We supply science kits to schools and museum shops, whose buyers review our range each year on returns and complaints. We need a solar-powered construction kit for children of ten and up.

1. The kit builds six working models, one at a time: a windmill, a plane that circles a stand, a desk plane with a turning propeller, an airboat, a puppy and a car.
2. The airboat floats and drives itself. The puppy wags its tail and shuffles forward on a smooth table.
3. We expect to sell 200,000 kits a year.
4. Sunlight is the only supply: 1.2 V and 0.09 W in full sun. No batteries.
5. Children build and rebuild the models by hand, without tools, glue or solder. No single joint should need a push of more than 40 N. Models must survive 50 rebuilds.
6. On every model, the child can tilt the solar panel through at least 35 degrees, and it stays where it is put.
7. No model stands taller than 260 mm. The circling plane stays inside a 300 mm circle. No rigid piece is longer than 150 mm, to suit our carton.
8. The masses of the six models, added up, stay under 220 g, because the supply is so small.
9. Car and puppy survive a hand leaning on them with 15 N.
10. If a model needs ballast, it may use the child's own 50-cent coin: 24.25 mm across, 2.4 mm thick, 7.8 g. The kit does not supply it.
11. The kit must pass the EN 71 toy safety tests for this age.

The maker will be a toy manufacturer with presswork, blow moulding, injection moulding, thermoforming, printing and packing, its own toolroom, and outside suppliers of die castings, turned parts, wire goods, cut foam, small motors and electronics.

**Design reasoning**

**One drive for six jobs**

Only one model stands at a time, so I don't need six drives. One gearbox and one solar module can move from model to model, and the structural pieces can change jobs too. Six fixed drives would multiply motors, gears and cells for nothing. The price of sharing is that the gearbox needs several ways to be held. It gets a 3 mm socket in its belly for a mast or leg, a pair of short wings that slide into the arm or the car's chassis, and a socket under each wing for the boat's struts.

The supply is 1.2 V at 75 mA. A coreless motor of 6 x 12 mm suits it: about 0.05 mN m under load, and 12,000 rpm running light. The ratio has to serve propeller, wheels and the puppy's tail, and the tail decides it. The tail is a fin of about 0.19 g with its centre of mass 9 mm off the shaft. Driven directly, it would shake with 0.00019 x 0.009 x 1257² = 2.7 N, fourteen times the puppy's weight of 0.19 N. With two stages of about 3:1 it would give some 0.03 N and the puppy would stand still. One stage of 22 to 7 teeth gives 3,800 rpm and 0.27 N, a little more than the weight.

The output torque is 0.05 x 3.14 x 0.9 = 0.14 mN m. The car weighs about 19 g. With all of it on the rear shaft and a friction of 0.3, the bearings take 0.19 N x 0.3 x 0.6 mm = 0.03 mN m, so there is enough left to roll.

At module 0.4 the centres are 5.8 mm apart. Pinion and gear are acetal, which runs dry on itself at these loads. The output shaft is 1.2 mm steel wire running straight in the plastic, in 1.3 mm seats on the seam of the two gearbox halves. Ball bearings would add pieces and gain little at a fraction of a newton.

The 15 N hand sizes that shaft. If all of it lands on the wheel at the nose, the lever from the wheel's inner edge to the middle of the front bearing is 8.2 mm. That makes 123 N mm on a section modulus of 0.17 mm³, or about 725 MPa. Soft wire would bend, so the wire is hardened.

**A stand that is also a boat**

The windmill and both planes need a stand, and the airboat needs a hull. Two separate pieces would fill the carton, so I use one: a shell of 109 x 61 x 23.5 mm that stands on its rim and floats when turned over. It holds roughly 5,300 mm² x 17 mm = 90 cm³, against the 37 cm³ that a 37 g boat displaces. The mast socket and strut sockets are blind, and the stern slot has its own walls, so none of them lets water in.

The windmill's shaft stands 147 mm up. Its blades reach 87 mm, which leaves 60 mm over the table for deck and panel. I put the centre of mass near 65 mm. With half a beam of 30.5 mm, it tips sideways at about 25 degrees.

The circling plane hangs on the same mast. A 1 mm pip at the mast's tip carries the arm in a cup, so friction acts at a very small radius. The gearbox side weighs about 7 g at 96 mm, and the arm adds 4 g at 19 mm: 750 g mm. The coin at 72.5 mm gives 566, and its holder about 190. The module sits almost over the pivot, and swinging its link trims the balance.

**Joints that a child can push and pull fifty times**

Most of what the builder joins uses a few interfaces: 3 mm pegs, 3 mm bars with C-clips, a 6 mm mast plug, and a wing or tongue 12.2 mm wide and 2.2 mm thick. A plain bore 0.05 mm tight on a 3 mm peg could stretch its wall by 0.05/3 = 1.7%, and an ordinary moulding error of the same size doubles that. So each socket clears its peg and grips only the last part, on three narrow lands between which the wall can bow. I estimate 25 to 35 N a peg.

The large wheels and the propellers come off more often. They have a slit hub that springs on a keyed peg, at about 10 N. The hub and cap that carry those pegs grip a short knurl at each end of the shaft, at about 35 N.

The panel hangs on a link with a clip at each end. The 7 g module on a 32 mm link asks for 0.069 N x 32 mm = 2.2 mN m, and I expect about 5 from clip friction. The clips have a 2.8 mm bore on the 3 mm bar and are slit so that the jaws spring.

**Moulding and buying**

At 200,000 kits a year, injection moulding is the plain choice for the plastic pieces. Apart from pinion and gear, all 22 shapes are ABS: polystyrene is too brittle for clips, and polypropylene would relax in the press fits. Most walls are near 1.1 mm, which keeps the mass down. Bars and lips look like undercuts, but windows above them let one mould half reach through, so the moulds simply open and close.

Motor and solar cell are bought. The cell lies on two 1 mm foam pads in a tray under a pinned bezel. Cell and motor leads end in coil springs wound nearly closed, and the bare end of a jumper wire is pinched between the coils. That spares the builder solder and plugs. There are two pairs of jumpers, 90 and 230 mm long. They climb in the mast's open back on the windmill and run under the arm on the circling plane.

**Building it**

The child presses the pinion on the motor and snaps the motor into the upper gearbox half. Then the springs go in, the geared shaft with hub and cap is laid in the seam, and the lower half is pushed on. The module is closed once as well. Those pins are meant to be pressed once, so gearbox and module are replaced whole. After that the models are mostly pegs and clips, with the jumpers last.

**Check against the brief**

- Six models from one kit, in sunlight alone: met in layout. Shade stops the motor at once. Whether the propeller's thrust carries the plane round is to be tested.
- Airboat: buoyancy is met by 90 against 37 cm³. Trim and drive are to be tested, since the gearbox sits high and aft.
- Puppy: to be tested. On a grippy table it may go tail first. It also falls over if its head is swung right back, so the chassis needs a stop for the link, which isn't in the model yet. The tail whirls full circle, and the buyer must say whether that counts as wagging.
- Push of 40 N: 25 to 35 N a peg by estimate, to be tested. The chassis goes on two pegs in boat and puppy, the boat's gearbox on three feet, and gearbox and module each close on four pins at up to 20 N a pin. Pressed all at once, these would pass 40 N, so they must be worked down one at a time. Where that fails, the lands must grip less. Pinion and gear are tight along their whole bores, and their push has still to be worked out.
- 50 rebuilds: to be tested.
- Panel tilt of 35 degrees: met. The car has the least, 42 degrees. On boat and car the short jumpers reach for only about 60 degrees of the link's swing; the long pair covers the rest. Holding by friction is to be tested.
- Height: met, 234 mm of 260 with a blade upright. Circle: met, about 251 mm of 300. Longest rigid piece: met, the arm at 134.5 mm of 150.
- Mass: 195 g by estimate against 220 g, to be weighed.
- 15 N hand: to be tested. On the car it depends on the shaft's hardening, which must lift its yield point above those 725 MPa, on the puppy on its four legs, whose bending needs a sum before release.
- Coin: fits, 2.4 mm thick in a slot that narrows to 2.6 mm, with the plane's balance to be tested. The arm may lean 9 degrees before it rubs.
- EN 71: to be tested. Blade edges are rounded for it, and peg ends are rounded or chamfered.

One clearance is tight: the desk plane's propeller passes only 0.6 mm over the deck, 36 mm ahead of the bar that its leg is clipped to. If the leg leans forward by 0.6/36, or one degree, the blades touch, so the clip's hold there is to be tested. If it gives that far, the blades must be shortened.

design.py (build123d, millimetres) builds the pieces and their assembly, and ends with product, the parts list, where each made piece names the folder of its shop programs. Its other words: bodies: what moves as one, the first standing still; joins: how the copies of a body hold; joints: a tree, each at 0 in the pose drawn; couples: gears, screws, belts and cables; cables: drawn only; order: each copy with the way it comes from, and how far; show: about six seconds of the product at work; prop: only held or worked on; carries: the load of its use; yearly: how many are made in a year; spec: the ratings, loads, sizes and flows of such a product; drives: what moves each axis; tools: tool points with their payload. Part 1 of 2:

FILE: design.py
"""6-in-1 solar kit: windmill, revolving plane, desk plane, airboat, puppy and car, from one set of mouldings."""
import functools
from math import acos, atan2, cos, degrees, pi, radians, sin, tan

from build123d import *


# ---- The kit's system of walls, pegs, bars and clips
WALL, DRAFT, THROUGH = 1.1, 1, 30
PEG, LEAD_IN, SEAT_L = 3.0, 0.3, 2.9  # pegs, feet and the bars that clips ride on; a fit is parallel over SEAT_L at most
# A socket clears its peg all round, and three narrow lands guide it with GUIDE of play. They grip only its last 1 to 2 mm: the wall bows
# between them and springs back, and a peg comes out at about 25 N. The pins are pressed once, at under 20 N each, and their lands may crush.
# Each fit: interference and relief on the diameter, and width of a land
GUIDE, PEG_FIT, PLUG_FIT, PIN_FIT = 0.06, (0.05, 0.2, 0.7), (0.05, 0.2, 1.4), (0.06, 0.2, 0.25)
GRIP = 0.06  # by so much a wing or tongue spreads the lips that hold it
CLIP_D, CLIP_W, CLIP_REACH, CLIP_SLIT_W = 4.8, 4.0, 2.1, 1.0
CLIP_SQUEEZE, CLIP_MOUTH = 0.2, 2.6  # every clip is slit so far that its jaws pass the bar without yielding, and spring back onto it
CLIP_SLOT = CLIP_W + 0.3
PIN_D, PIN_L, PIN_BOSS, PIN_GRIP = 1.5, 2.0, 3.5, 0.9  # pins that close gearbox and module
SIDES = (1, -1)

# ---- Motor and gearing: x along the output shaft toward the nose, z = 0 on the seam, x = 0 over the belly socket
# The shaft's play and the motor's seat keep the centres from 5.77 to 5.87: backlash 0.09 at least, contact ratio 1.14 at least.
MODULE, PINION_TEETH, GEAR_TEETH, SHIFT, DEDENDUM = 0.4, 7, 22, 0.3, 1.35
BACKLASH, UNDERCUT = 0.12, 0.04  # the backlash comes off the gear; the pinion's roots are undercut for the gear's tips
RATIO = GEAR_TEETH / PINION_TEETH
MOTOR_Z = MODULE * (PINION_TEETH + GEAR_TEETH) / 2
MOTOR_D, MOTOR_L, MOTOR_X, SPINDLE_D, SPINDLE_L = 6.0, 12.0, 8.5, 0.8, 4.6  # coreless motor, size 0612
PINION_X, PINION_L, PINION_TIP, PINION_COLLAR, PINION_BORE = 8.9, 5.0, 3.8, (4.0, 1.2), 0.79
PINION_SEAT = MOTOR_X + SPINDLE_L - PINION_X  # its bore is blind: pushed fully on, its collar stays clear of the can
PINION_RIB = 0.08  # crush ribs in its bore: it is pressed on once
GEAR_X, GEAR_W, GEAR_TIP, GEAR_BORE, GEAR_HUB = 11.0, 1.2, 9.32, 1.18, (3.0, -0.8, 3.5)
SHAFT_D, SHAFT_SEAT, AXLE_SEAT, SHAFT_POINT = 1.2, 1.3, 1.4, 0.15
SHAFT_X, SHAFT_L, AXLE_L = -21.0, 45.0, 42.0
# Hub, cap and small wheels slide on, and grip only the knurl at the shaft's end: about 35 N, a thumb's push
SHAFT_TIGHT, SHAFT_GUIDE, KNURL_L = 0.015, 0.04, 1.8
HUB_X, HUB_FLANGE, HUB_COLLAR, HUB_BOSS = 23.5, (10.0, 1.4), (5.4, 1.2), (3.8, 4.8)  # diameter and length
DRIVE_PEG_L, KEY_W, KEY_R, KEY_H = 5.0, 1.1, 2.3, 1.6  # key
# Wheels and propellers have a collet: a hub slit into two jaws, which the peg's root spreads; its thinner tip only guides.
# They come off at about 10 N
COLLET_BORE, COLLET_SLIT, DRIVE_TIP_D = 2.9, (KEY_W + 0.2, 3.4), 2.85
CAP_X, CAP_COLLAR = -17.7, (4.8, 1.2)
# A terminal is wound nearly closed: the turn that a jumper's bare end wedges open pinches it with about 4 N. Ramps lead it in between its seats,
# which squeeze it just enough to hold it while the case is shut.
SPRING_D, SPRING_WIRE, SPRING_COILS, SPRING_FREE, SPRING_L = 4.0, 0.45, 15, 9.3, 9.0
SPRING_PLAY, SPRING_RAMP = 0.03, (0.3, 0.9)  # a ramp's set-back and depth

# ---- Gearbox halves
EGG = [(21, 5.1, 5.0, 4.8), (17.3, 7.4, 7.6, 6.3), (14, 8.7, 9.1, 7.0), (8, 10, 10.3, 7.5), (2, 9.7, 10.4, 7.5),
       (-4, 8.3, 10, 7.1), (-10.5, 6.2, 7.7, 5.7), (-15, 3.7, 4.7, 4.0)]  # x, half width, height, depth
NOSE_X, TAIL_X, NOSE_HOLE = 20.5, -14.5, 4.8
TERMINAL_X, TERMINAL_Y, LEAD_Y, EAR_X, EAR_R = -9.4, 6.6, 5.1, (-10.6, 3.0), 3.1
SLIT_X, SLIT_Y = (-6.5, -3.7), 4.6
BEARING_X, BEARING_W, GUSSET_Y = (14.7, 15.9), 4.4, (2.5, 3.7)
CASE_PINS = [(13.5, 6.6), (-11.1, 3.9)]
CRADLE_Z, CRADLE_Y, CRADLE_STOP, CRADLE_R = 3.6, 4.1, 2.3, MOTOR_D / 2 + 0.02
FINGER_X, FINGER_GAP = (2.0, 6.4), 1.0  # a finger stands free in each wall of the cradle
FINGER_LIP = [(CRADLE_R, CRADLE_Z), (2.8, 4.5), (2.8, 4.85), (CRADLE_R, 5.35)]  # y and z: ramp, throat and the slope that lifts the can
VENT_X, VENT_Y = (-2.3, 9.9), 0.8
COCKPIT_X, COCKPIT_D, COCKPIT_FLOOR, COCKPIT_HOLE = 15.3, 7.2, 5.0, (16.2, 18.2, 1.3)
FIN_BAR, FIN_BAR_L, FIN_POCKET = (-9.1, 5.8), 9.2, (-13.0, -5.8)
WING_X, WING_W, WING_T, WING_SPAN, WING_R, WING_RIBS = 3.6, 12.2, 2.2, 46.0, 5.0, (12.6, 15.3)
WING_SOCKET_Y, WING_SOCKET_D, WING_SOCKET_Z, WING_EDGE = 18.8, 5.3, 5.4, 0.5
WING_TIE = 3.6  # width of the web that joins each socket to the wing's rib and rim
BELLY_D, BELLY_Z, BELLY_WINDOW = 5.7, 7.7, (6.2, 12.2, 2.7)

# ---- Solar module: x from the terminal end to the round nose, z = 0 on the seam
PANEL_L, PANEL_W, PANEL_NOSE, PANEL_TAIL, PANEL_TAIL_FLAT = 51.0, 34.0, 14.5, 8.0, 5.0
BEZEL_T, BEZEL_EDGE, SKIRT_X, SKIRT_H = 1.9, 1.2, 35.0, 0.7
WINDOW_X, WINDOW_W, WINDOW_BEVEL = (11.6, 42.6), 25.2, 0.7
PANEL_SLIT_X, PANEL_SLIT_Y, SIGN_AT, SIGN = (6.3, 8.4), 4.0, (3.6, 8.5), (3.0, 0.7, 0.2)
PANEL_PINS = [(46.3, 6.5), (10.6, 14.4)]
NOSE_TIE = (3.0, 25)  # width and angle of the web that joins each front boss to the tray's wall
TRAY_SIDE = [(0, -4.7), (23, -4.7), (31, -3.3), (51, -3.3)]
TRAY_FLOOR, TRAY_WELL, TRAY_WELL_END, TRAY_EDGE = -2.2, -3.6, 16.0, 1.4
RAIL_SIDE = [(0.8, -3), (1.5, -6.2), (22, -6.8), (28, -6.8), (49.5, -3.2), (49.5, -2.6)]
TRAY_BAR, TRAY_BAR_WINDOW = (25.3, -4.9), 8.6
TRAY_OVALS, TRAY_OVAL_W = [(2.0, 9.3), (12.7, 19.3), (31.0, 42.0)], 3.9
TRAY_SLOTS, TRAY_CROSS_SLOT = [(21.5, 44.0, 5.2, 1.6), (21.5, 44.0, 8.6, 3.0)], (17.2, 20.4, 4.4, 14.0)
CELL_X, CELL_L, CELL_W, CELL_T, CELL_PLAY = 13.0, 30.0, 26.0, 1.2, 0.05
EPOXY, EPOXY_DOME = (29.0, 24.8, 1.0), [(0, 0), (0.6, 0.5), (1.1, 1.7), (1.4, 3.8)]  # length, width and corner; height and inset of its dome
PAD, PAD_CORNER, PAD_AT = (12.0, 8.0, 1.0), 0.5, (25.0, 8.0)
PANEL_TERMINAL_Y, PANEL_TERMINAL_Z, LUG_L = 7.0, -1.5, 1.4
PANEL_TERMINAL_X = CELL_X - SPRING_L

# ---- Link: origin in the foot clip
LINK_KNEE, LINK_HEAD, LINK_T, LINK_GROOVE, LINK_CRANK = 26.5, (31.5, 5.0), 3.0, (1.0, 1.0), 45
LINK_CLIP_D, LINK_SLIT, LINK_HEEL = 5.4, 4.2, 8.0  # the foot clip has a stouter heel

# ---- Hull, standing on its rim: bow toward +x, origin under the mast
HULL_BOW, HULL_STERN, HULL_BEAM, HULL_SHOULDER, HULL_CORNER = 57.5, -51.5, 61.0, 14.0, 13.0
HULL_LIP, HULL_LEAN, HULL_EDGE, HULL_H = 1.3, 5, 4.5, 23.5
DECK = [(-56, 20), (-30, 22.6), (-6, 23.3), (18, 21.4), (40, 16.6), (62, 9.6)]  # x and height of the crown
DECK_CAMBER = 4.5  # drop of the deck 33 mm from the crown
MAST_PLUG_D, MAST_SOCKET_D, MAST_PLUG_L = 6.0, 8.4, 7.2
TRUNK_X, TRUNK_W, TRUNK_WALL, TRUNK_DRAFT = -14.5, 4.5, 1.4, 0.6
STERN_BAR, PYLON_BAR = (-42.0, 16.0), (-23.5, 12.3)
CHASSIS_IN_HULL, CHASSIS_SEAT_Z = 10.0, 12.5

# ---- Mast: z = 0 under the collar, open toward -x
MAST_COLLAR, MAST_L, MAST_TIP_L = (10.0, 1.2), 116.0, 5.4
MAST_PIP = (1.0, 1.0)  # diameter and height of the round pip on which the arm turns
MAST_RADII = [(1.2, 3.7), (30, 5.1), (58, 5.5), (88, 4.8), (116, 3.0)]
MAST_BACK, MAST_WALL, MAST_RIBS, WIRE_NOTCH = 1.8, 1.7, (22, 46, 70, 94), (2.6, 2.4)

# ---- Rotors and wheels: z along the shaft, z = 0 on the hub's collar
WHEEL_D, WHEEL_W, WHEEL_DISH, WHEEL_HOLES, SOCKET_D = 18.0, 6.5, (6.2, 4.2, 4.6), (5.9, 3.0), 5.4
SMALL_D, SMALL_W, SMALL_DISH, SMALL_HOLES, SMALL_HUB, SMALL_BOSS = 14.0, 4.8, (4.9, 2.9, 3.2), (4.0, 2.4), 3.2, 1.3
SMALL_SEAT = 3.5  # how far the axle reaches into a small wheel
BLADE_PIN_R, BLADE_PIN_D, BLADE_EYE, BLADE_T, BLADE_RIB = 5.6, 2.0, (4.2, 2.2), 1.2, (1.2, 26.0)
BLADE_FIT = (0.04, 0.2, 0.7)
BLADE_HEEL = HUB_COLLAR[0] / 2 + 0.6  # leaves room for the gate's stub beside the hub's collar
BLADE = [(9, -5, 5, 0), (14, -5, 5.7, -3), (19, -5.1, 8.2, -8), (24, -5.2, 10.5, -12.5), (29, -5.2, 10.9, -14),
         (81.8, -5.1, 5.3, -10), (84.2, -4.5, 4.6, -10), (86.1, -3, 3, -10), (87, -1, 1, -10)]  # radius, two edges, pitch
BLADE_THICKNESS = [BLADE_T, 1.4, 1.7, 1.9, 2.0, 1.5, 1.4, 1.3, 1.2]
PROP_HUB, PROP_H, PROP_Z, PROP_T = 8.6, 6.6, 1.8, 1.0
PROP_GROOVE = (4.7, 6.7, 2.8)  # frees its collet from the spinner: two diameters and depth
PROP = [(3.6, -1.8, 1.8, -24), (7, -2.4, 2.4, -24), (12, -3.4, 3.4, -23), (17, -3.8, 3.8, -21), (22, -3.2, 3.2, -19), (25.5, -2, 2, -18), (27.2, -0.7, 0.7, -18)]
PADDLE_H, PADDLE_Z = 7.0, 3.4
PADDLE = [(2.1, -1.6, 1.6, -36), (3.6, -4, 4, -36), (5.5, -6.3, 6.3, -36), (8, -6.9, 6.9, -35), (27, -5.9, 5.9, -30), (28.2, -5.5, 5.5, -30), (28.8, -4.6, 4.6, -30)]

# ---- Fin: origin in its clip, y up, x aft
FIN = [(-2.3, 0.6), (-1.4, 8.6), (0.9, 13.1), (4.9, 15.9), (8.5, 15), (10.5, 11), (11.2, 5.1), (10.6, 0.6)]
FIN_HEEL, FIN_TIP_Y = [(6.5, -0.1), (2.1, 1.0)], 9.5
FIN_T, FIN_TIP_T = 1.0, 1.2  # as the puppy's tail it shakes with little more than the puppy's weight; a heavier one makes it hop backward
FIN_SLIT, FIN_SQUEEZE, FIN_MOUTH = 5.4, 0.1, 2.7  # only its front jaw springs

# ---- Legs: x from the tip of the foot, y across, hollow toward -z
LEG_T, LEG_EDGE, LEG_ROUND, FOOT_L, LEG_L = 4.4, 1.5, 2.0, 4.2, 31.6
ANKLE = [(FOOT_L, 2.0), (5.6, 3.05), (9.0, 4.8)]  # x and radius of the blend from foot to leg
FORK_LEG = [(FOOT_L, -1.8), (6.2, -2.4), (LEG_L, 4.1), (LEG_L, 14.8), (5.8, 2.8), (FOOT_L, 1.8)]
FORK_AT, FORK_W, FORK_NECK, FORK_SLIT, FORK_TAB = (34.1, 11.0), 2.6, 3.0, 4.8, (5.4, 7.5, 36.6)
FORK_WEB, FORK_SQUEEZE, FORK_MOUTH = 1.5, 0.1, 2.7  # a web ties the inner jaw to the tab, so that it bears a push on the foot
PEG_LEG = [(FOOT_L, -1.8), (6, -2.6), (LEG_L, -2.1), (LEG_L, 9.5), (27, 8.9), (6, 3.0), (FOOT_L, 1.8)]
LEG_PEG_Y, LEG_PEG_END, LEG_TAB, NOTCH_X, NOTCH_Y = 4.2, 40.6, (0.8, 8.6, 34.8, 2.9), 27.0, 3.3

# ---- Chassis: x forward from its rear edge, z = 0 on its underside
SPINE_Z, SPINE_END, SPINE_TAB, SPINE_WINDOW = 6.0, 32.5, 6.6, (24.0, 29.0)
POD_X, POD_Y, POD_H, POD_BAR, POD_WINDOW, LEG_Y = (3.3, 15.6), 14.3, 9.6, (10.1, 2.5), 4.4, 12.4
LIP_X, LIP_Y, LIP_SLIT, SPINE_SKIRT_Z = (5.6, 12.0), 3.8, (14.4, 8.7), 2.2
AXLE_X, AXLE_Z, FENDER_R, FENDER_Y, FENDER_HOLE_Y = 26.2, 4.0, 5.8, 15.9, 13.3
JAW_Y, JAW_L, JAW_THROAT, JAW_WINDOW = (7.0, 9.6), 3.8, 0.8, 2.0
BULL_BAR, BULL_KNEE, BULL_FOOT, CHEEK = (35.7, 7.6), 5.6, (8.0, 11.4, 3.0), (38.7, 1.6, 10.0)
CHASSIS_PEG_X, CHASSIS_PEG_Z, BELLY_ARCH = 16.9, 1.2, (10.4, 7.9)
POD_CORNER, SPINE_DIMPLE = 1.8, (1.6, 1.4)  # the dimple over the peg: diameter and depth

# ---- Arm: origin on top of its hump, over the mast
ARM = [(-48.5, -13), (-26, -13), (-9, 0), (5, 0), (21, -17), (86, -17)]
ARM_W, ARM_DEPTH, ARM_T, ARM_BEND, ARM_DRAFT = 15.0, 4.5, 1.2, 7.0, 0.6
ARM_LIP, ARM_SLOT, ARM_BAR, ARM_HOLES = (2.4, 7.8), (-31.5, -11.2), (-21.0, -11.4), (-35.0, 3.5, 3.0)
# The arm hangs on the mast's pip alone, in a cup; the socket flares below it, so that the arm may lean 9 degrees before it rubs
PIVOT_D, PIVOT_L = 6.6, 6.0
PIVOT_CUP = [(2.35, 0), (2.2, 0.2), (1.8, 3.3), (0.62, 4.1), (0.58, PIVOT_L - ARM_T)]  # radius, and height above its mouth

# ---- Coin holder: x = 0 at the root of its tongue, z = 0 on top
HOLDER_L, HOLDER_W, HOLDER_T, TONGUE_L, HOLDER_RECESS = 48.0, 14.0, 3.4, 9.6, (43.0, 7.0, 2.2)
POCKET_X, POCKET_Z, POCKET_R, POCKET_W = -HOLDER_L / 2, 2.5, 21.0, 3.1
COIN_D, COIN_T, COIN_GRAMS = 24.25, 2.4, 7.8  # a 50-cent piece balances the plane


# ---- Features that many pieces share
def block(x0, x1, y0, y1, z0, z1, r=0, draft=DRAFT):
    """A pad or pocket with these sizes at z0, narrowing toward z1 by the draft."""
    with BuildPart() as pad:
        for z, less in ((z0, 0), (z1, abs(z1 - z0) * tan(radians(draft)))):
            with BuildSketch(Plane.XY.offset(z)), Locations(((x0 + x1) / 2, (y0 + y1) / 2)):
                size = abs(x1 - x0) - 2 * less, abs(y1 - y0) - 2 * less
                RectangleRounded(*size, r - less) if r else Rectangle(*size)
        loft(ruled=True)
    return pad.part


def turned(profile, start, way):
    """A round feature: (radius, distance) points, revolved about a line."""
    with BuildPart() as part:
        with BuildSketch(Plane.XZ):
            Polygon((0, profile[0][1]), *profile, (0, profile[-1][1]), align=None)
        revolve(axis=Axis.Z)
    return Plane(start, z_dir=way).location * part.part


def rod(start, end, d, draft=0):
    way = Vector(end) - Vector(start)
    return turned([(d / 2, 0), (d / 2 - way.length * tan(radians(draft)), way.length)], start, way)


def flank(d, start, end):
    """The flank of a peg or bore: parallel over SEAT_L, with draft beyond; pins and shafts are parallel throughout."""
    if d < PEG - 0.1 or end - start <= SEAT_L + 0.2:
        return [(d / 2, start), (d / 2, end)]
    return [(d / 2, start), (d / 2, start + SEAT_L), (d / 2 - (end - start - SEAT_L) * tan(radians(0.7)), end)]


def peg(start, way, d, length):
    """A peg with a lead-in at its tip."""
    return turned([(d / 2, 0), (d / 2, length - LEAD_IN), (d / 2 - LEAD_IN * 0.6, length)], start, way)


def round_peg(start, way, length, draft=0):
    """A peg with a ball end; one that lies in the mould's parting needs no draft."""
    with BuildPart() as part:
        add(rod((0, 0, 0), (0, 0, length), PEG, draft))
        fillet(part.edges().sort_by(Axis.Z)[-1], PEG / 2 - LEAD_IN)
    return Plane(start, z_dir=way).location * part.part


def bore(mouth, way, d, depth):
    """A plain hole with a lead-in at its mouth."""
    return turned([(d / 2 + LEAD_IN * 0.6, 0), *flank(d, LEAD_IN, depth)], mouth, way)


def socket(mouth, way, d, depth, grip, fit=PEG_FIT, turn=0):
    """The socket for a peg of diameter d: three lands guide it, and from the depth grip on they grip it; between them the wall stands clear."""
    tight, relief, land = fit
    clear, taper = (d + relief) / 2, depth * tan(radians(0.55))
    guide = [((d + GUIDE) / 2, LEAD_IN), ((d + GUIDE) / 2, grip - LEAD_IN)]
    with BuildPart() as hole:
        add(turned([(clear + taper / 2, 0), (clear - taper / 2, depth)], (0, 0, 0), (0, 0, 1)))
        with PolarLocations(d / 2, 3, turn):
            Box(d / 2, land, 3 * depth, mode=Mode.SUBTRACT)
        add(turned([(clear + 0.15, 0), *guide, *flank(d - tight, grip, depth)], (0, 0, 0), (0, 0, 1)))
    return Plane(mouth, x_dir=(1, 0, 0), z_dir=way).location * hole.part


def shaft_bore(start, end):
    """A blind bore along z that slides over a shaft and grips its knurled end."""
    free, tight, depth = (SHAFT_D + SHAFT_GUIDE) / 2, (SHAFT_D - SHAFT_TIGHT) / 2, end - start
    grip = depth - KNURL_L
    return turned([(free + LEAD_IN * 0.6, 0), (free, LEAD_IN), (free, grip - LEAD_IN), (tight, grip), (tight, depth)], (0, 0, start), (0, 0, 1))


def across(points, y0, y1):
    """An outline in x and z, extruded from y0 to y1."""
    with BuildPart() as part:
        with BuildSketch(Plane.XZ.offset(-y0)):
            Polygon(*points, align=None)
        extrude(amount=y1 - y0, dir=(0, 1, 0))
    return part.part


def clip_bore(at, angle, slit, squeeze=CLIP_SQUEEZE, mouth=CLIP_MOUTH):
    """Slit, bore, throat and flared mouth of a C-clip that opens toward angle."""
    with BuildSketch() as opening:
        Circle((PEG - squeeze) / 2)
        SlotCenterPoint((-slit / 2, 0), (CLIP_SLIT_W / 2 - slit, 0), CLIP_SLIT_W)
        half = [(0, mouth / 2), (1.1, mouth / 2), (CLIP_REACH, 1.65), (LINK_CLIP_D / 2 + 0.1, 2.0)]
        Polygon(*[(x, -y) for x, y in half], *half[::-1], align=None)
    return Pos(*at) * Rot(0, 0, angle) * opening.sketch


def drive_peg():
    """The peg of hub and cap: a keyed root that spreads a collet, and a thinner tip with a ball end."""
    with BuildPart() as part:
        add(turned([(PEG / 2, 0), (PEG / 2, KEY_H), (DRIVE_TIP_D / 2, KEY_H + 0.5), (DRIVE_TIP_D / 2, DRIVE_PEG_L)], (0, 0, 0), (0, 0, 1)))
        fillet(part.edges().sort_by(Axis.Z)[-1], DRIVE_TIP_D / 2 - LEAD_IN)
        add(block(-KEY_W / 2, KEY_W / 2, 0, KEY_R, 0, KEY_H, draft=0))
    return part.part


def collet(reach):
    """The bore for a drive peg, and the round-ended slit across the hub that frees its two jaws and takes the key."""
    with BuildPart() as part:
        with BuildSketch(Plane.XZ):
            SlotOverall(2 * COLLET_SLIT[1], COLLET_SLIT[0], rotation=90)
        extrude(amount=reach, both=True)
        split(bisect_by=Plane.XY)
        add(turned([(COLLET_BORE / 2 + LEAD_IN * 0.6, 0), (COLLET_BORE / 2, LEAD_IN), (COLLET_BORE / 2, SEAT_L),
                    ((COLLET_BORE + DRIVE_TIP_D) / 4 - 0.01, DRIVE_PEG_L + 0.2)], (0, 0, 0), (0, 0, 1)))
    return part.part


def vane(outline, thicknesses, z, straight=None):
    """A twisted blade along x, lofted through round-edged sections; from row straight to the next its edges are straight."""
    rows = list(zip(outline, thicknesses))
    with BuildPart() as part:
        for run in (rows[:straight + 1], rows[straight:straight + 2], rows[straight + 1:]) if straight else (rows,):
            for (radius, lead, trail, pitch), thickness in run:
                with BuildSketch(Plane.YZ.offset(radius)), Locations(Pos(0, z) * Rot(0, 0, pitch) * Pos((lead + trail) / 2, 0)):
                    SlotOverall(trail - lead, thickness)
            loft()
    return part.part


def teeth(count, shift, tip_d, thinner=0.0, undercut=0.0):
    """Involute teeth of 20 degrees, one of them on +x."""
    pitch_r, angle = MODULE * count / 2, radians(20)
    base_r, root_r = pitch_r * cos(angle), pitch_r - MODULE * (DEDENDUM - shift)
    half = (MODULE * (pi / 2 + 2 * shift * tan(angle)) - thinner) / (2 * pitch_r) + tan(angle) - angle
    root = half - undercut / root_r
    radii = [base_r + (tip_d / 2 - base_r) * k / 4 for k in range(5)]
    involute = [(r, half - tan(acos(base_r / r)) + acos(base_r / r)) for r in radii]
    with BuildSketch() as wheel:
        with BuildLine():
            for k in range(count):
                def at(r, a):
                    return r * cos(a + 2 * pi * k / count), r * sin(a + 2 * pi * k / count)
                Line(at(root_r, -root), at(base_r, -half))
                Spline(*[at(r, -a) for r, a in involute])
                ThreePointArc(at(tip_d / 2, -involute[-1][1]), at(tip_d / 2, 0), at(*involute[-1]))
                Spline(*[at(r, a) for r, a in involute[::-1]])
                Line(at(base_r, half), at(root_r, root))
                ThreePointArc(at(root_r, root), at(root_r, pi / count), at(root_r, 2 * pi / count - root))
        make_face()
    return wheel.sketch


# ---- Gearbox
@functools.cache
def egg(side, inset=0.0):
    """The gearbox's skin above (1) or below (-1) the seam, with the ears over the terminals; inset gives the room inside."""
    with BuildPart() as skin:
        for x, half_width, height, depth in EGG:
            with BuildSketch(Plane.YZ.offset(x)), Locations((0, -side * 0.5)):
                Ellipse(half_width - inset, (height if side > 0 else depth) + 0.5 - inset)
        loft()
        if inset < WALL:
            with BuildPart() as ears:
                with BuildSketch(Plane.YZ.offset(EAR_X[0] + inset)), Locations((0, -side * 0.2)):
                    SlotOverall(2 * (TERMINAL_Y + EAR_R - inset), 2 * (EAR_R + 0.2 - inset))
                extrude(amount=EAR_X[1] - EAR_X[0] - inset)
                fillet(ears.edges().group_by(Axis.X)[0], 0.8)
        add(block(TAIL_X + inset, NOSE_X - inset, -15, 15, 0, side * 12), mode=Mode.INTERSECT)
    return skin.part


def terminal_slits(side):
    """The slits through which the jumpers reach the springs."""
    return [block(*SLIT_X, s * SLIT_Y, s * 14, 0, side * 12, 0.6, -DRAFT) for s in SIDES]


def spring_ramps(x, y, z, side):
    """The lead-in at both ends of the pocket for a spring that starts at x; the pocket opens at height z, and lies toward side."""
    (back, depth), x0, x1, half = SPRING_RAMP, x - SPRING_PLAY, x + SPRING_L + SPRING_PLAY, SPRING_D / 2 - LEAD_IN
    return across([(x0 - back, z), (x1 + back, z), (x1, z + side * depth), (x0, z + side * depth)], y - half, y + half)


def half_shell(side, *ribs):
    """What both halves share: wall, bearing post, pin bosses, spring pockets and the openings for the shaft."""
    with BuildPart() as room:
        add(egg(side, WALL))
        add(list(ribs), mode=Mode.SUBTRACT)
        for s in SIDES:
            x, y = CASE_PINS[0]
            add(block(x - PIN_BOSS / 2, x + PIN_BOSS / 2, s * (y - PIN_BOSS / 2), s * 12, 0, side * 12, 1.6, -DRAFT), mode=Mode.SUBTRACT)
            add(block(TAIL_X, SLIT_X[0] + 0.5, s * (CLIP_SLOT / 2 - 0.1), s * 12, 0, side * 12, 0, -0.6), mode=Mode.SUBTRACT)
            saddle = TERMINAL_X + SPRING_L
            add(block(saddle - 1, saddle + WALL + 0.1, s * 3.6, s * 12, 0, side * 12, 0, -0.6), mode=Mode.SUBTRACT)
    with BuildPart() as shell:
        add(egg(side))
        add(room.part, mode=Mode.SUBTRACT)
        for s in SIDES:
            y = s * TERMINAL_Y
            add(rod((TERMINAL_X - SPRING_PLAY, y, 0), (TERMINAL_X + SPRING_L + SPRING_PLAY, y, 0), SPRING_D + 0.15), mode=Mode.SUBTRACT)
            add(spring_ramps(TERMINAL_X, y, 0, side), mode=Mode.SUBTRACT)
            add(rod((TERMINAL_X + SPRING_L, s * LEAD_Y, 0), (TERMINAL_X + SPRING_L + 2, s * LEAD_Y, 0), 1), mode=Mode.SUBTRACT)  # way for the motor lead
        add(terminal_slits(side), mode=Mode.SUBTRACT)
        add(rod((NOSE_X - 2, 0, 0), (NOSE_X + 1, 0, 0), NOSE_HOLE), mode=Mode.SUBTRACT)
        add(rod((TAIL_X - 1, 0, 0), (TAIL_X + 2, 0, 0), SHAFT_SEAT), mode=Mode.SUBTRACT)
    return shell.part


def bearing_post(start, side):
    """The front bearing's post, which also takes the pull on a propeller: two gussets tie it to the nose wall."""
    with BuildPart() as post:
        add(block(*BEARING_X, -GUSSET_Y[1], GUSSET_Y[1], start, side * 12, 0, -0.6))
        add([block(BEARING_X[0], NOSE_X, s * GUSSET_Y[0], s * GUSSET_Y[1], start, side * 12, 0, -0.6) for s in SIDES])
    return post.part


def fin_pocket(z):
    """The pocket for the fin's clip, from its bar toward height z."""
    return block(*FIN_POCKET, -CLIP_SLOT / 2 + 0.05, CLIP_SLOT / 2 - 0.05, FIN_BAR[1], z, 0, -DRAFT)


def top_openings():
    """The two slots over the motor's catches, and the pocket that takes the fin."""
    slots = [block(*VENT_X, s * VENT_Y, s * CRADLE_R, MOTOR_Z, 12, 0, -2) for s in SIDES]
    return [*slots, fin_pocket(12)]


def cockpit():
    """The round recess in the nose, less the bar across it."""
    with BuildPart() as recess:
        add(rod((COCKPIT_X, 0, COCKPIT_FLOOR), (COCKPIT_X, 0, 12), COCKPIT_D, -DRAFT))
        add(block(BEARING_X[0] - 0.2, BEARING_X[1] + 0.2, -6, 6, COCKPIT_FLOOR, 12), mode=Mode.SUBTRACT)
    return recess.part


def make_gearbox_top():
    rear, r = MOTOR_X - MOTOR_L, CRADLE_R
    with BuildPart() as cradle:
        add(block(rear - WALL, MOTOR_X + WALL, -CRADLE_Y, CRADLE_Y, CRADLE_Z, 12, 0, -0.6))
        for x in (FINGER_X[0] - FINGER_GAP, FINGER_X[1]):
            add([block(x, x + FINGER_GAP, s * 2, s * 6, CRADLE_Z, 12, 0, 0.6) for s in SIDES], mode=Mode.SUBTRACT)
        add([block(SLIT_X[0], SLIT_X[1] - 0.7, s * (SLIT_Y - WALL), s * (SLIT_Y + 0.4), CRADLE_Z, 12, 0, -0.6) for s in SIDES])  # walls behind the slits
    floor = block(BEARING_X[0] + 0.2, NOSE_X, -6, 6, COCKPIT_FLOOR - WALL, 12, 0, -0.6)
    with BuildPart() as top:
        add(half_shell(1, cradle.part, bearing_post(0, 1), floor))
        # The motor snaps past the lips of two fingers, which hold it up in its round seat, between end stops; the teeth push it the same way.
        add(rod((rear - 0.05, 0, MOTOR_Z), (MOTOR_X + 0.05, 0, MOTOR_Z), 2 * r), mode=Mode.SUBTRACT)
        add(block(rear - 0.05, MOTOR_X + 0.05, -r, r, MOTOR_Z, CRADLE_Z - 0.1, 0, 0), mode=Mode.SUBTRACT)
        add(rod((rear - 1.5, 0, MOTOR_Z), (MOTOR_X + 1.5, 0, MOTOR_Z), 2 * CRADLE_STOP), mode=Mode.SUBTRACT)
        add(block(rear - 1.5, MOTOR_X + 1.5, -CRADLE_STOP, CRADLE_STOP, MOTOR_Z, CRADLE_Z - 0.1, 0, 0), mode=Mode.SUBTRACT)
        add([*top_openings(), fin_pocket(0)], mode=Mode.SUBTRACT)
        with BuildSketch(Plane.YZ.offset(FINGER_X[0] + 0.2)):
            Polygon(*FINGER_LIP, align=None)
            mirror(about=Plane.YZ)
        extrude(amount=FINGER_X[1] - FINGER_X[0] - 0.4, dir=(1, 0, 0))
        add(cockpit(), mode=Mode.SUBTRACT)
        x0, x1, y = COCKPIT_HOLE
        add(block(x0, x1, -y, y, 3, 8, 0, 0), mode=Mode.SUBTRACT)
        add([round_peg((FIN_BAR[0], 0, FIN_BAR[1]), (0, s, 0), FIN_BAR_L / 2) for s in SIDES])  # its ends stand out of the skin
        # Forked front bearing.
        add(block(*BEARING_X, -BEARING_W / 2, BEARING_W / 2, 0, -SHAFT_SEAT / 2, 0, 0))
        add(rod((BEARING_X[0] - 1, 0, 0), (BEARING_X[1] + 1, 0, 0), SHAFT_SEAT), mode=Mode.SUBTRACT)
        add(block(BEARING_X[0] - 1, BEARING_X[1] + 1, -SHAFT_SEAT / 2, SHAFT_SEAT / 2, 0, -1, 0, 0), mode=Mode.SUBTRACT)
        add([socket((x, s * y, 0), (0, 0, 1), PIN_D, PIN_L + 0.2, PIN_GRIP, PIN_FIT, turn=-s * 90) for x, y in CASE_PINS for s in SIDES], mode=Mode.SUBTRACT)
    return top.part


def make_gearbox_bottom():
    boss = rod((0, 0, -BELLY_Z + MAST_TIP_L + WALL), (0, 0, -12), PEG + 2 * WALL, -DRAFT)
    with BuildPart() as wings:
        with BuildSketch(), Locations((WING_X, 0)):
            RectangleRounded(WING_W, WING_SPAN, WING_R)
        extrude(amount=-WING_T)
        chamfer(wings.edges().group_by(Axis.Z)[0], LEAD_IN)
        fillet(wings.edges().group_by(Axis.Z)[-1], WING_EDGE)
        with BuildSketch(Plane.XY.offset(-WING_T)), Locations((WING_X, 0)):
            RectangleRounded(WING_W - 2.8, WING_SPAN - 2.8, WING_R - 1.4)
            with Locations(*[(0, s * y) for y in WING_RIBS for s in SIDES]):
                Rectangle(WING_W, 1, mode=Mode.SUBTRACT)
            with Locations(*[(0, s * WING_SOCKET_Y) for s in SIDES]):
                Rectangle(WING_TIE, 2 * (WING_SOCKET_Y - WING_RIBS[1]), mode=Mode.SUBTRACT)
        extrude(amount=WING_T - 1, mode=Mode.SUBTRACT)
        add(egg(-1, WALL / 2), mode=Mode.SUBTRACT)
    with BuildPart() as bottom:
        add(half_shell(-1, bearing_post(-SHAFT_SEAT / 2, -1), boss))
        add(wings.part)
        for s in SIDES:
            add(rod((WING_X, s * WING_SOCKET_Y, -0.5), (WING_X, s * WING_SOCKET_Y, -WING_SOCKET_Z), WING_SOCKET_D, DRAFT))
            add(socket((WING_X, s * WING_SOCKET_Y, -WING_SOCKET_Z), (0, 0, 1), PEG, FOOT_L + 0.2, grip=1.6, turn=s * 90), mode=Mode.SUBTRACT)
        add(rod((0, 0, -6.6), (0, 0, -BELLY_Z), BELLY_D, DRAFT))
        add(socket((0, 0, -BELLY_Z), (0, 0, 1), PEG, MAST_TIP_L + 0.1, grip=1.7), mode=Mode.SUBTRACT)
        x0, x1, y = BELLY_WINDOW
        add(block(x0, x1, -y, y, -4, -9, 0.5, 0), mode=Mode.SUBTRACT)
        add([peg((x, s * y, 0), (0, 0, 1), PIN_D, PIN_L) for x, y in CASE_PINS for s in SIDES])
    return bottom.part


def make_motor():
    with BuildPart() as can:
        Cylinder(MOTOR_D / 2, MOTOR_L, align=(Align.CENTER, Align.CENTER, Align.MAX))
        fillet(can.edges().filter_by(GeomType.CIRCLE), 0.3)
        with BuildSketch(Plane.XZ):  # the gap in which the winding turns round the magnet
            Polygon((0, 0), (0, -11), (1, -11), (1, -10.2), (2.7, -10.2), (2.7, -1), (2, -1), (2, -9), (SPINDLE_D / 2 + 0.02, -9), (SPINDLE_D / 2 + 0.02, 0), align=None)
        revolve(axis=Axis.Z, mode=Mode.SUBTRACT)
    return can.part


def make_motor_spindle():
    with BuildPart() as spindle:
        with BuildSketch(Plane.XZ):  # commutator, cup winding and shaft
            Polygon((0, -10.9), (0.8, -10.9), (0.8, -10), (2.55, -10), (2.55, -1.3), (2.15, -1.3), (2.15, -9.1), (0, -9.1), align=None)
        revolve(axis=Axis.Z)
        add(peg((0, 0, -9.1), (0, 0, 1), SPINDLE_D, 9.1 + SPINDLE_L))
    return spindle.part


def make_pinion():
    with BuildPart() as pinion:
        extrude(teeth(PINION_TEETH, SHIFT, PINION_TIP, undercut=UNDERCUT), amount=PINION_L)
        Cylinder(PINION_COLLAR[0] / 2, PINION_COLLAR[1], align=(Align.CENTER, Align.CENTER, Align.MIN))
        add(bore((0, 0, 0), (0, 0, 1), PINION_BORE, PINION_SEAT), mode=Mode.SUBTRACT)
        with PolarLocations(PINION_BORE / 2, 3, 45):
            add(turned([(PINION_RIB / 4, LEAD_IN + 0.05), (PINION_RIB, 2 * LEAD_IN), (PINION_RIB, PINION_SEAT)], (0, 0, 0), (0, 0, 1)))
    return pinion.part


def make_gear():
    d, start, end = GEAR_HUB
    with BuildPart() as gear:
        extrude(teeth(GEAR_TEETH, -SHIFT, GEAR_TIP, thinner=BACKLASH), amount=GEAR_W)
        add(rod((0, 0, start), (0, 0, end), d))
        add(bore((0, 0, start), (0, 0, 1), GEAR_BORE, end - start), mode=Mode.SUBTRACT)
    return gear.part


def wire_shaft(length):
    """Hardened wire, pointed at both ends; its knurls, where plastic is pressed on, are rolled and not drawn."""
    with BuildPart() as shaft:
        Cylinder(SHAFT_D / 2, length, align=(Align.CENTER, Align.CENTER, Align.MIN))
        chamfer(shaft.edges().filter_by(GeomType.CIRCLE), SHAFT_POINT)
    return shaft.part


def make_output_shaft():
    return wire_shaft(SHAFT_L)


def make_axle():
    return wire_shaft(AXLE_L)


def make_drive_hub():
    flange_z = -HUB_COLLAR[1] - HUB_FLANGE[1]
    boss_z = flange_z - HUB_BOSS[1]
    with BuildPart() as hub:
        with Locations((0, 0, flange_z)):
            Cylinder(HUB_FLANGE[0] / 2, HUB_FLANGE[1], align=(Align.CENTER, Align.CENTER, Align.MIN))
        fillet(hub.edges().sort_by(Axis.Z)[-1], 0.7)
        add(rod((0, 0, -HUB_COLLAR[1]), (0, 0, 0), HUB_COLLAR[0]))
        add(rod((0, 0, flange_z), (0, 0, boss_z), HUB_BOSS[0], DRAFT))
        add(drive_peg())
        add(shaft_bore(boss_z, SHAFT_X + SHAFT_L - HUB_X), mode=Mode.SUBTRACT)
    return hub.part


def make_shaft_cap():
    d, length = CAP_COLLAR
    with BuildPart() as cap:
        Cylinder(d / 2, length, align=(Align.CENTER, Align.CENTER, Align.MAX))
        add(drive_peg())
        add(shaft_bore(-length, CAP_X - SHAFT_X), mode=Mode.SUBTRACT)
    return cap.part


def make_terminal_spring():
    with BuildPart() as spring:
        with BuildSketch():
            Circle(SPRING_D / 2)
            Circle(SPRING_D / 2 - SPRING_WIRE, mode=Mode.SUBTRACT)
        extrude(amount=SPRING_L)
    return spring.part


# ---- Solar module
def panel_outline(z, inset=0.0):
    half, nose = PANEL_W / 2 - inset, PANEL_L - PANEL_NOSE
    with BuildSketch(Plane.XY.offset(z)) as outline:
        with BuildLine():
            EllipticalCenterArc((nose, 0), PANEL_NOSE - inset, half, start_angle=-90, arc_size=180)
            for s in SIDES:
                Line((nose, s * half), (PANEL_TAIL, s * half))
                EllipticalCenterArc((PANEL_TAIL, s * PANEL_TAIL_FLAT), PANEL_TAIL - inset, half - PANEL_TAIL_FLAT, start_angle=180, arc_size=-s * 90)
            Line((inset, -PANEL_TAIL_FLAT), (inset, PANEL_TAIL_FLAT))
        make_face()
    return outline.sketch


def panel_slits():
    return [block(*PANEL_SLIT_X, s * PANEL_SLIT_Y, s * 20, 0, z, 0.7, -DRAFT) for s in SIDES for z in (3, -8)]


def nose_skirt():
    """The bezel's rim steps down round the nose."""
    with BuildPart() as skirt:
        add(block(SKIRT_X, PANEL_L + 2, -20, 20, 0, -SKIRT_H, draft=0))
        extrude(panel_outline(0, WALL + 0.4), amount=SKIRT_H, dir=(0, 0, -1), mode=Mode.SUBTRACT)
    return skirt.part


def spring_grooves(more=0.0):
    """The springs' seats in the tray; the bezel clears them by more."""
    places = [Pos(0, s * PANEL_TERMINAL_Y, PANEL_TERMINAL_Z) for s in SIDES]
    return [place * rod((PANEL_TERMINAL_X - SPRING_PLAY - more, 0, 0), (CELL_X + 1.2, 0, 0), SPRING_D + 0.2 + 2 * more) for place in places]


def make_bezel():
    length, width, depth = SIGN
    with BuildPart() as bezel:
        extrude(panel_outline(-SKIRT_H), amount=BEZEL_T + SKIRT_H, dir=(0, 0, 1))
        fillet(bezel.edges().group_by(Axis.Z)[-1], BEZEL_EDGE)
        add(block(-1, SKIRT_X, -20, 20, 0, -1, draft=0), mode=Mode.SUBTRACT)
        extrude(panel_outline(0, WALL), amount=1, dir=(0, 0, -1), mode=Mode.SUBTRACT)
        add(block(*WINDOW_X, -WINDOW_W / 2, WINDOW_W / 2, -1, 3, 0.8, 0), mode=Mode.SUBTRACT)
        chamfer(bezel.faces().sort_by(Axis.Z)[-1].inner_wires()[0].edges(), WINDOW_BEVEL)
        add(panel_slits(), mode=Mode.SUBTRACT)
        add(spring_grooves(0.15), mode=Mode.SUBTRACT)
        with BuildSketch(Plane.XY.offset(BEZEL_T)):  # polarity signs
            with Locations(*[(SIGN_AT[0], s * SIGN_AT[1]) for s in SIDES]):
                Rectangle(width, length)
            with Locations(SIGN_AT):
                Rectangle(length, width)
        extrude(amount=-depth, mode=Mode.SUBTRACT)
        add([peg((x, s * y, 0), (0, 0, -1), PIN_D, PIN_L) for x, y in PANEL_PINS for s in SIDES])
    return bezel.part


def make_tray():
    rail, underside = CLIP_SLOT / 2, TRAY_FLOOR - WALL
    with BuildPart() as room:
        loft([panel_outline(TRAY_WELL, WALL + 0.25), panel_outline(1, WALL + 0.15)], ruled=True)
        add(block(TRAY_WELL_END, PANEL_L, -20, 20, TRAY_FLOOR, -5, draft=0), mode=Mode.SUBTRACT)
        add(block(0, PANEL_L, -rail - WALL, rail + WALL, TRAY_FLOOR, -5, draft=0), mode=Mode.SUBTRACT)
        for s in SIDES:
            add(block(PANEL_SLIT_X[0] - WALL, PANEL_SLIT_X[1] + WALL, s * (PANEL_SLIT_Y - WALL), s * 20, 0, -5, 0, -DRAFT), mode=Mode.SUBTRACT)
            add([rod((x, s * y, 0), (x, s * y, -5), PIN_BOSS + 0.5, -DRAFT) for x, y in PANEL_PINS], mode=Mode.SUBTRACT)
            (x, y), (width, angle) = PANEL_PINS[0], NOSE_TIE
            add(Pos(x, s * y) * Rot(0, 0, s * angle) * block(0, PIN_BOSS, -width / 2, width / 2, 0, -5, 0, -DRAFT), mode=Mode.SUBTRACT)
            # A ramped wall behind each spring, and a sloping stop under the nose, guide the cell down onto its pads.
            seat_x, y = PANEL_TERMINAL_X - SPRING_PLAY, s * PANEL_TERMINAL_Y
            add(block(seat_x - WALL - 0.2, seat_x + 0.1, y - 3.2, y + 3.2, -0.1, -5, 0, -DRAFT), mode=Mode.SUBTRACT)
        stop = CELL_X + CELL_L + CELL_PLAY
        add(across([(stop, -5), (stop, -CELL_T), (stop + 0.5, -0.1), (stop + 1.4, -0.1), (stop + 1.5, -5)], -3, 3), mode=Mode.SUBTRACT)
    with BuildPart() as tray:
        loft([panel_outline(0), panel_outline(-6, 0.2)], ruled=True)
        with BuildSketch(Plane.XZ) as side:
            Polygon((-2, 1), (-2, TRAY_SIDE[0][1]), *TRAY_SIDE[1:-1], (PANEL_L + 2, TRAY_SIDE[-1][1]), (PANEL_L + 2, 1), align=None)
            fillet(side.vertices().sort_by(Axis.X)[2:4], 15)
        extrude(amount=20, both=True, mode=Mode.INTERSECT)
        fillet([e for e in tray.edges() if e.bounding_box().max.Z < -2 and not e.bounding_box().size.Y > 32 > 1 > e.bounding_box().size.X], TRAY_EDGE)
        with BuildPart():
            add(across(RAIL_SIDE, -5, 5))
            add(block(0, PANEL_L, -rail - WALL - 0.1, rail + WALL + 0.1, TRAY_FLOOR, -8), mode=Mode.INTERSECT)
        add(block(-1, PANEL_L + 1, -rail, rail, underside, -8, 0, -0.6), mode=Mode.SUBTRACT)
        add(room.part, mode=Mode.SUBTRACT)
        add(nose_skirt(), mode=Mode.SUBTRACT)
        add(spring_grooves(), mode=Mode.SUBTRACT)
        for s in SIDES:
            y, r = s * PANEL_TERMINAL_Y, SPRING_D / 2 + 0.1
            add(block(PANEL_TERMINAL_X - SPRING_PLAY, CELL_X, y - r, y + r, PANEL_TERMINAL_Z, 1, draft=0), mode=Mode.SUBTRACT)
            add(spring_ramps(PANEL_TERMINAL_X, y, -0.1, -1), mode=Mode.SUBTRACT)
        add(panel_slits(), mode=Mode.SUBTRACT)
        with BuildSketch(Plane.XY.offset(TRAY_FLOOR)):
            for x0, x1 in TRAY_OVALS:
                with Locations(((x0 + x1) / 2, 0)):
                    SlotOverall(x1 - x0, TRAY_OVAL_W)
            for x0, x1, y, width in TRAY_SLOTS:
                with Locations(*[((x0 + x1) / 2, s * y) for s in SIDES]):
                    SlotOverall(x1 - x0, width)
                    Rectangle((x1 - x0) / 2, width, align=(Align.MAX, Align.CENTER))  # square at the rear
            x0, x1, y0, y1 = TRAY_CROSS_SLOT
            with Locations(*[((x0 + x1) / 2, s * (y0 + y1) / 2) for s in SIDES]):
                Rectangle(x1 - x0, y1 - y0)
            with Locations((TRAY_BAR[0], 0)):
                Rectangle(TRAY_BAR_WINDOW, CLIP_SLOT)
        extrude(amount=-3, mode=Mode.SUBTRACT)
        add(rod((TRAY_BAR[0], -rail - 0.5, TRAY_BAR[1]), (TRAY_BAR[0], rail + 0.5, TRAY_BAR[1]), PEG))
        add([socket((x, s * y, 0), (0, 0, -1), PIN_D, PIN_L + 0.2, PIN_GRIP, PIN_FIT, turn=-s * 90) for x, y in PANEL_PINS for s in SIDES], mode=Mode.SUBTRACT)
    return tray.part


def make_solar_cell():
    with BuildPart() as cell:
        length, width, corner = EPOXY
        for z, inset in EPOXY_DOME:
            with BuildSketch(Plane.XY.offset(z)):
                RectangleRounded(length - 2 * inset, width - 2 * inset, corner + inset / 4)
        loft()
        Box(CELL_L, CELL_W, CELL_T, align=(Align.CENTER, Align.CENTER, Align.MAX))
        add([peg((1 - CELL_L / 2, s * PANEL_TERMINAL_Y, PANEL_TERMINAL_Z), (-1, 0, 0), SPRING_D - 2 * SPRING_WIRE - 0.06, 1 + LUG_L) for s in SIDES])
    return cell.part


def make_foam_pad():
    with BuildPart() as pad:
        with BuildSketch():
            RectangleRounded(PAD[0], PAD[1], PAD_CORNER)
        extrude(amount=PAD[2])
    return pad.part

def make_link():
    width, depth = LINK_GROOVE
    with BuildPart() as link:
        with BuildSketch() as outline:
            with BuildLine():
                t, mitre = LINK_T / 2, LINK_T / 2 * tan(radians(LINK_CRANK / 2))
                side = Vector(-t, 0).rotate(Axis.Z, LINK_CRANK - 90)
                Polyline((0, -t), (LINK_KNEE + mitre, -t), Vector(LINK_HEAD) - side, Vector(LINK_HEAD) + side, (LINK_KNEE - mitre, t), (0, t), close=True)
            make_face()
            fillet(outline.vertices().filter_by(lambda v: v.X > LINK_KNEE and v.Y < 0), LINK_T)
            with Locations((0, 0), LINK_HEAD):
                Circle(LINK_CLIP_D / 2)
            Polygon((0, 0.1 - LINK_CLIP_D / 2), (LINK_HEEL, -t), (LINK_HEEL, t), (0, LINK_CLIP_D / 2 - 0.1), align=None)
            add([clip_bore((0, 0), 180, LINK_SLIT), clip_bore(LINK_HEAD, LINK_CRANK, LINK_SLIT)], mode=Mode.SUBTRACT)
        extrude(amount=CLIP_W / 2, both=True)
        for s in SIDES:
            with BuildSketch(Plane.XY.offset(s * CLIP_W / 2)):
                for a, b in (((LINK_SLIT - 1, 0), (LINK_KNEE, 0)), ((LINK_KNEE, 0), (LINK_HEAD[0] - 2, LINK_HEAD[1] - 2))):
                    SlotCenterPoint((Vector(a) + Vector(b)) / 2, b, width)
            extrude(amount=-s * depth, mode=Mode.SUBTRACT)
    return link.part


# ---- Hull and mast
def hull_outline(z, inset):
    half, r = HULL_BEAM / 2 - inset, HULL_CORNER - inset
    corner_x, corner_y = HULL_STERN + HULL_CORNER, HULL_BEAM / 2 - HULL_CORNER
    with BuildSketch(Plane.XY.offset(z)) as outline:
        with BuildLine():
            EllipticalCenterArc((HULL_SHOULDER, 0), HULL_BOW - HULL_SHOULDER - inset, half, start_angle=-90, arc_size=180)
            for s in SIDES:
                Line((HULL_SHOULDER, s * half), (corner_x, s * half))
                CenterArc((corner_x, s * corner_y), r, 180, -s * 90)
            Line((HULL_STERN + inset, -corner_y), (HULL_STERN + inset, corner_y))
        make_face()
    return outline.sketch


@functools.cache
def hull_body(inset=0.0):
    """Leaning sides under a domed deck; inset gives the room inside."""
    with BuildPart() as dome:
        for x, crown in DECK:
            edge = crown - inset - DECK_CAMBER
            with BuildSketch(Plane.YZ.offset(x)):
                with BuildLine():
                    ThreePointArc((-33, edge), (0, crown - inset), (33, edge))
                    Polyline((33, edge), (33, -2), (-33, -2), (-33, edge))
                make_face()
        loft()
    with BuildPart() as body:
        loft([hull_outline(z, HULL_LIP + inset + z * tan(radians(HULL_LEAN))) for z in (0, HULL_H + 1)], ruled=True)
        add(dome.part, mode=Mode.INTERSECT)
        fillet([e for e in body.edges() if e.bounding_box().min.Z > 5], HULL_EDGE - inset)
    return body.part


def trunk_slot(z):
    """The stern slot, from its narrowest line toward height z."""
    return block(HULL_STERN - 3, TRUNK_X, -TRUNK_W / 2, TRUNK_W / 2, PYLON_BAR[1], z, 0, -TRUNK_DRAFT)


STRUT_X = PYLON_BAR[0] - FORK_AT[1] - WING_X
STRUT_Y = WING_SOCKET_Y - LEG_PEG_Y
BOAT_AXIS_Z = PYLON_BAR[1] - FORK_AT[0] + FOOT_L - BELLY_Z  # in the hull's frame: the boat is the stand turned over
STRUT_SEAT_Z = BOAT_AXIS_Z + WING_SOCKET_Z - FOOT_L + LEG_L


def make_hull():
    trunk, tab = TRUNK_W / 2 + TRUNK_WALL, LEG_TAB[3] / 2 + 0.15
    tab_end = STRUT_SEAT_Z + LEG_TAB[2] - LEG_L
    with BuildPart() as room:
        add(hull_body(WALL))
        add(block(HULL_STERN - 3, TRUNK_X + TRUNK_WALL, -trunk + 0.1, trunk - 0.1, 0, HULL_H, 1.2, -TRUNK_DRAFT), mode=Mode.SUBTRACT)
        add(rod((0, 0, HULL_H - MAST_PLUG_L - 1.5), (0, 0, HULL_H), MAST_SOCKET_D, -DRAFT), mode=Mode.SUBTRACT)
        for s in SIDES:
            # Two cross ribs clock each strut by its tab, over the socket for its peg.
            for side in SIDES:
                add(block(STRUT_X + side * (tab + 0.1), STRUT_X + side * (tab + 1.1), 0, s * 32, STRUT_SEAT_Z, HULL_H, 0, -TRUNK_DRAFT), mode=Mode.SUBTRACT)
            add(rod((STRUT_X, s * STRUT_Y, tab_end), (STRUT_X, s * STRUT_Y, HULL_H), SOCKET_D, -DRAFT), mode=Mode.SUBTRACT)
            # Posts and rests for the chassis in the bow.
            x, y = CHASSIS_IN_HULL + AXLE_X, s * FENDER_HOLE_Y
            add(rod((x, y, CHASSIS_SEAT_Z - AXLE_Z), (x, y, HULL_H), PEG, -TRUNK_DRAFT), mode=Mode.SUBTRACT)
            add(peg((x, y, CHASSIS_SEAT_Z - AXLE_Z), (0, 0, -1), PEG, SEAT_L + 0.4), mode=Mode.SUBTRACT)
            for rest in (x, CHASSIS_IN_HULL + POD_BAR[0]):
                add(block(rest - 0.5, rest + 0.5, y - s * 3, y + s * 3, CHASSIS_SEAT_Z, HULL_H, 0, -TRUNK_DRAFT), mode=Mode.SUBTRACT)
    with BuildPart() as hull:
        extrude(hull_outline(0, 0), amount=WALL, dir=(0, 0, 1))
        fillet(hull.edges().group_by(Axis.Z)[-1], 0.6)
        add(hull_body())
        add(room.part, mode=Mode.SUBTRACT)
        add(rod((0, 0, HULL_H - 1), (0, 0, HULL_H), MAST_SOCKET_D))
        add(socket((0, 0, HULL_H), (0, 0, -1), MAST_PLUG_D, MAST_PLUG_L + 0.3, grip=4.8, fit=PLUG_FIT), mode=Mode.SUBTRACT)
        add([trunk_slot(-1), trunk_slot(HULL_H + 1)], mode=Mode.SUBTRACT)
        add([rod((x, -trunk + 0.5, z), (x, trunk - 0.5, z), PEG) for x, z in (STERN_BAR, PYLON_BAR)])
        add([socket((STRUT_X, s * STRUT_Y, tab_end), (0, 0, 1), PEG, DECK[0][1] - WALL - tab_end, grip=3.4, turn=s * 90) for s in SIDES], mode=Mode.SUBTRACT)
    return hull.part


def swell(inset, z0, z1):
    """Half the mast's outline between two heights."""
    with BuildSketch() as half:
        with BuildLine():
            curve = Spline(*[(r - inset, z) for z, r in MAST_RADII])
            Polyline(curve @ 1, (0, MAST_L), (0, MAST_RADII[0][0]), curve @ 0)
        make_face()
        with Locations((0, (z0 + z1) / 2)):
            Rectangle(THROUGH, z1 - z0, mode=Mode.INTERSECT)
    return Plane.YZ * half.sketch


def make_mast():
    with BuildPart() as channel:  # the open back, in which the wires climb
        half = swell(MAST_WALL, MAST_COLLAR[1], MAST_L)
        revolve(half, axis=Axis.Z)
        extrude(half, amount=7, dir=(-1, 0, 0))
        mirror(about=Plane.XZ)
        for z in (MAST_COLLAR[1] + 0.3, *MAST_RIBS, MAST_L - 0.4):
            add(across([(-MAST_BACK - 6, z - 0.45), (6, z - 0.75), (6, z + 0.75), (-MAST_BACK - 6, z + 0.45)], -7, 7), mode=Mode.SUBTRACT)
        add(block(-7, WIRE_NOTCH[1] - MAST_BACK, -WIRE_NOTCH[0] / 2, WIRE_NOTCH[0] / 2, MAST_RIBS[0] - 2, MAST_RIBS[-1] + 2, 0, 0))
    with BuildPart() as mast:
        revolve(swell(0, 0, MAST_L + 1), axis=Axis.Z)
        add(block(-10, -MAST_BACK, -10, 10, 0, MAST_L + 1, 0, 0), mode=Mode.SUBTRACT)
        add(channel.part, mode=Mode.SUBTRACT)
        with BuildPart():  # the collar, with draft from the parting
            d, h = MAST_COLLAR
            add(rod((0, 0, 0), (0, 0, h + 0.1), d))
            add(across([(-d, 0.12), (0, 0), (d, 0.12), (d, h - 0.02), (0, h + 0.1), (-d, h - 0.02)], -d, d), mode=Mode.INTERSECT)
        add(peg((0, 0, 0.5), (0, 0, -1), MAST_PLUG_D, MAST_PLUG_L + 0.5))
        add(Rot(0, 90, 0) * block(1.1, MAST_PLUG_L - 1.1, -1.3, 1.3, -4, 1.2), mode=Mode.SUBTRACT)
        pip_d, pip_h = MAST_PIP
        add(round_peg((0, 0, MAST_L), (0, 0, 1), MAST_TIP_L - pip_h))
        add(rod((0, 0, MAST_L), (0, 0, MAST_L + MAST_TIP_L), pip_d))
        fillet(mast.edges().sort_by(Axis.Z)[-1], 0.4 * pip_d)
    return mast.part


# ---- Wheels, blades and propellers
def dished_wheel(d, width, dish, hub_d, holes):
    """Rim, dished face with a dome, hub and three holes."""
    r, (dish_r, dome_r, dish_z) = d / 2, dish
    with BuildPart() as wheel:
        with BuildSketch(Plane.XZ) as section:
            with BuildLine():
                Polyline((0, width), (0, 0), (hub_d / 2 - 0.05, 0), (hub_d / 2 + 0.05, dish_z - WALL), (dish_r + 0.5, dish_z - WALL), (dish_r + WALL, width - WALL),
                         (r - WALL - 0.1, width - WALL), (r - WALL + 0.1, 0), (r, 0), (r - 0.1, width), (dish_r + 0.3, width), (dish_r - 0.3, dish_z), (dome_r, dish_z))
                TangentArc((0, width), (dome_r, dish_z), tangent=(1, 0))
            make_face()
            fillet(section.vertices().group_by(Axis.Y)[-1].sort_by(Axis.X)[-1], 0.7)
        revolve(axis=Axis.Z)
        with BuildSketch(Plane.XY.offset(width)), PolarLocations(holes[0], 3, 60):
            Circle(holes[1] / 2)
        extrude(amount=dish_z - WALL - width, mode=Mode.SUBTRACT)
    return wheel.part


def make_large_wheel():
    web, eye = WHEEL_DISH[2] - WALL + 0.2, BLADE_EYE[1]
    with BuildPart() as wheel:
        add(dished_wheel(WHEEL_D, WHEEL_W, WHEEL_DISH, SOCKET_D, WHEEL_HOLES))
        with PolarLocations(0, 3):  # a spoke, a pin and a notch in the rim for each windmill blade
            add(block(SOCKET_D / 2 - 0.3, WHEEL_DISH[0] + 0.4, -0.5, 0.5, eye, web, 0, 0))
            add(rod((BLADE_PIN_R, 0, eye), (BLADE_PIN_R, 0, web), BLADE_PIN_D + 0.8))
            add(peg((BLADE_PIN_R, 0, eye), (0, 0, -1), BLADE_PIN_D, eye))
            add(block(WHEEL_D / 2 - 1.6, WHEEL_D, -BLADE_RIB[0] / 2 - 0.05, BLADE_RIB[0] / 2 + 0.05, 0, eye + 0.1, 0, 0), mode=Mode.SUBTRACT)
        add(collet(SOCKET_D / 2 + 0.2), mode=Mode.SUBTRACT)
    return wheel.part


def make_small_wheel():
    with BuildPart() as wheel:
        add(dished_wheel(SMALL_D, SMALL_W, SMALL_DISH, SMALL_HUB, SMALL_HOLES))
        add(rod((0, 0, 0), (0, 0, -SMALL_BOSS), SMALL_HUB - 0.1))
        add(shaft_bore(-SMALL_BOSS, SMALL_SEAT), mode=Mode.SUBTRACT)
    return wheel.part


def make_blade():
    root, lead, trail, _ = BLADE[0]
    heel, (eye_d, eye_h), (rib_w, rib_end) = BLADE_HEEL, BLADE_EYE, BLADE_RIB
    with BuildPart() as blade:
        with BuildSketch(Plane.YZ.offset(root)), Locations((0, -BLADE_T / 2)):
            SlotOverall(trail - lead, BLADE_T)
        extrude(amount=heel - root)
        with BuildSketch(), Locations((heel, trail), (heel, lead)):
            Rectangle(4, 4, rotation=45)
        extrude(amount=-BLADE_T, mode=Mode.SUBTRACT)
        add(vane(BLADE, BLADE_THICKNESS, -BLADE_T / 2, straight=4))
        add(rod((BLADE_PIN_R, 0, 0), (BLADE_PIN_R, 0, eye_h), eye_d))
        add(across([(BLADE_PIN_R, -0.5), (rib_end, -0.5), (rib_end, -0.1), (WHEEL_D / 2 + 2, eye_h), (BLADE_PIN_R, eye_h)], -rib_w / 2, rib_w / 2))
        add(socket((BLADE_PIN_R, 0, eye_h), (0, 0, -1), BLADE_PIN_D, eye_h + BLADE_T, PIN_GRIP, BLADE_FIT), mode=Mode.SUBTRACT)
    return blade.part


def make_propeller():
    r = PROP_HUB / 2
    with BuildPart() as propeller:
        with BuildSketch(Plane.XZ):
            with BuildLine():
                Polyline((0, PROP_H), (0, 0), (r, 0), (r, PROP_H - r))
                RadiusArc((0, PROP_H), (r, PROP_H - r), r)
            make_face()
        revolve(axis=Axis.Z)
        with PolarLocations(0, 2):
            add(vane(PROP, [PROP_T] * len(PROP), PROP_Z))
        inner, outer, depth = PROP_GROOVE
        with BuildSketch():
            Circle(outer / 2)
            Circle(inner / 2, mode=Mode.SUBTRACT)
        extrude(amount=depth, mode=Mode.SUBTRACT)
        add(collet(inner / 2 + 0.2), mode=Mode.SUBTRACT)
        add(rod((0, 0, DRIVE_PEG_L), (0, 0, PROP_H), 2), mode=Mode.SUBTRACT)
    return propeller.part
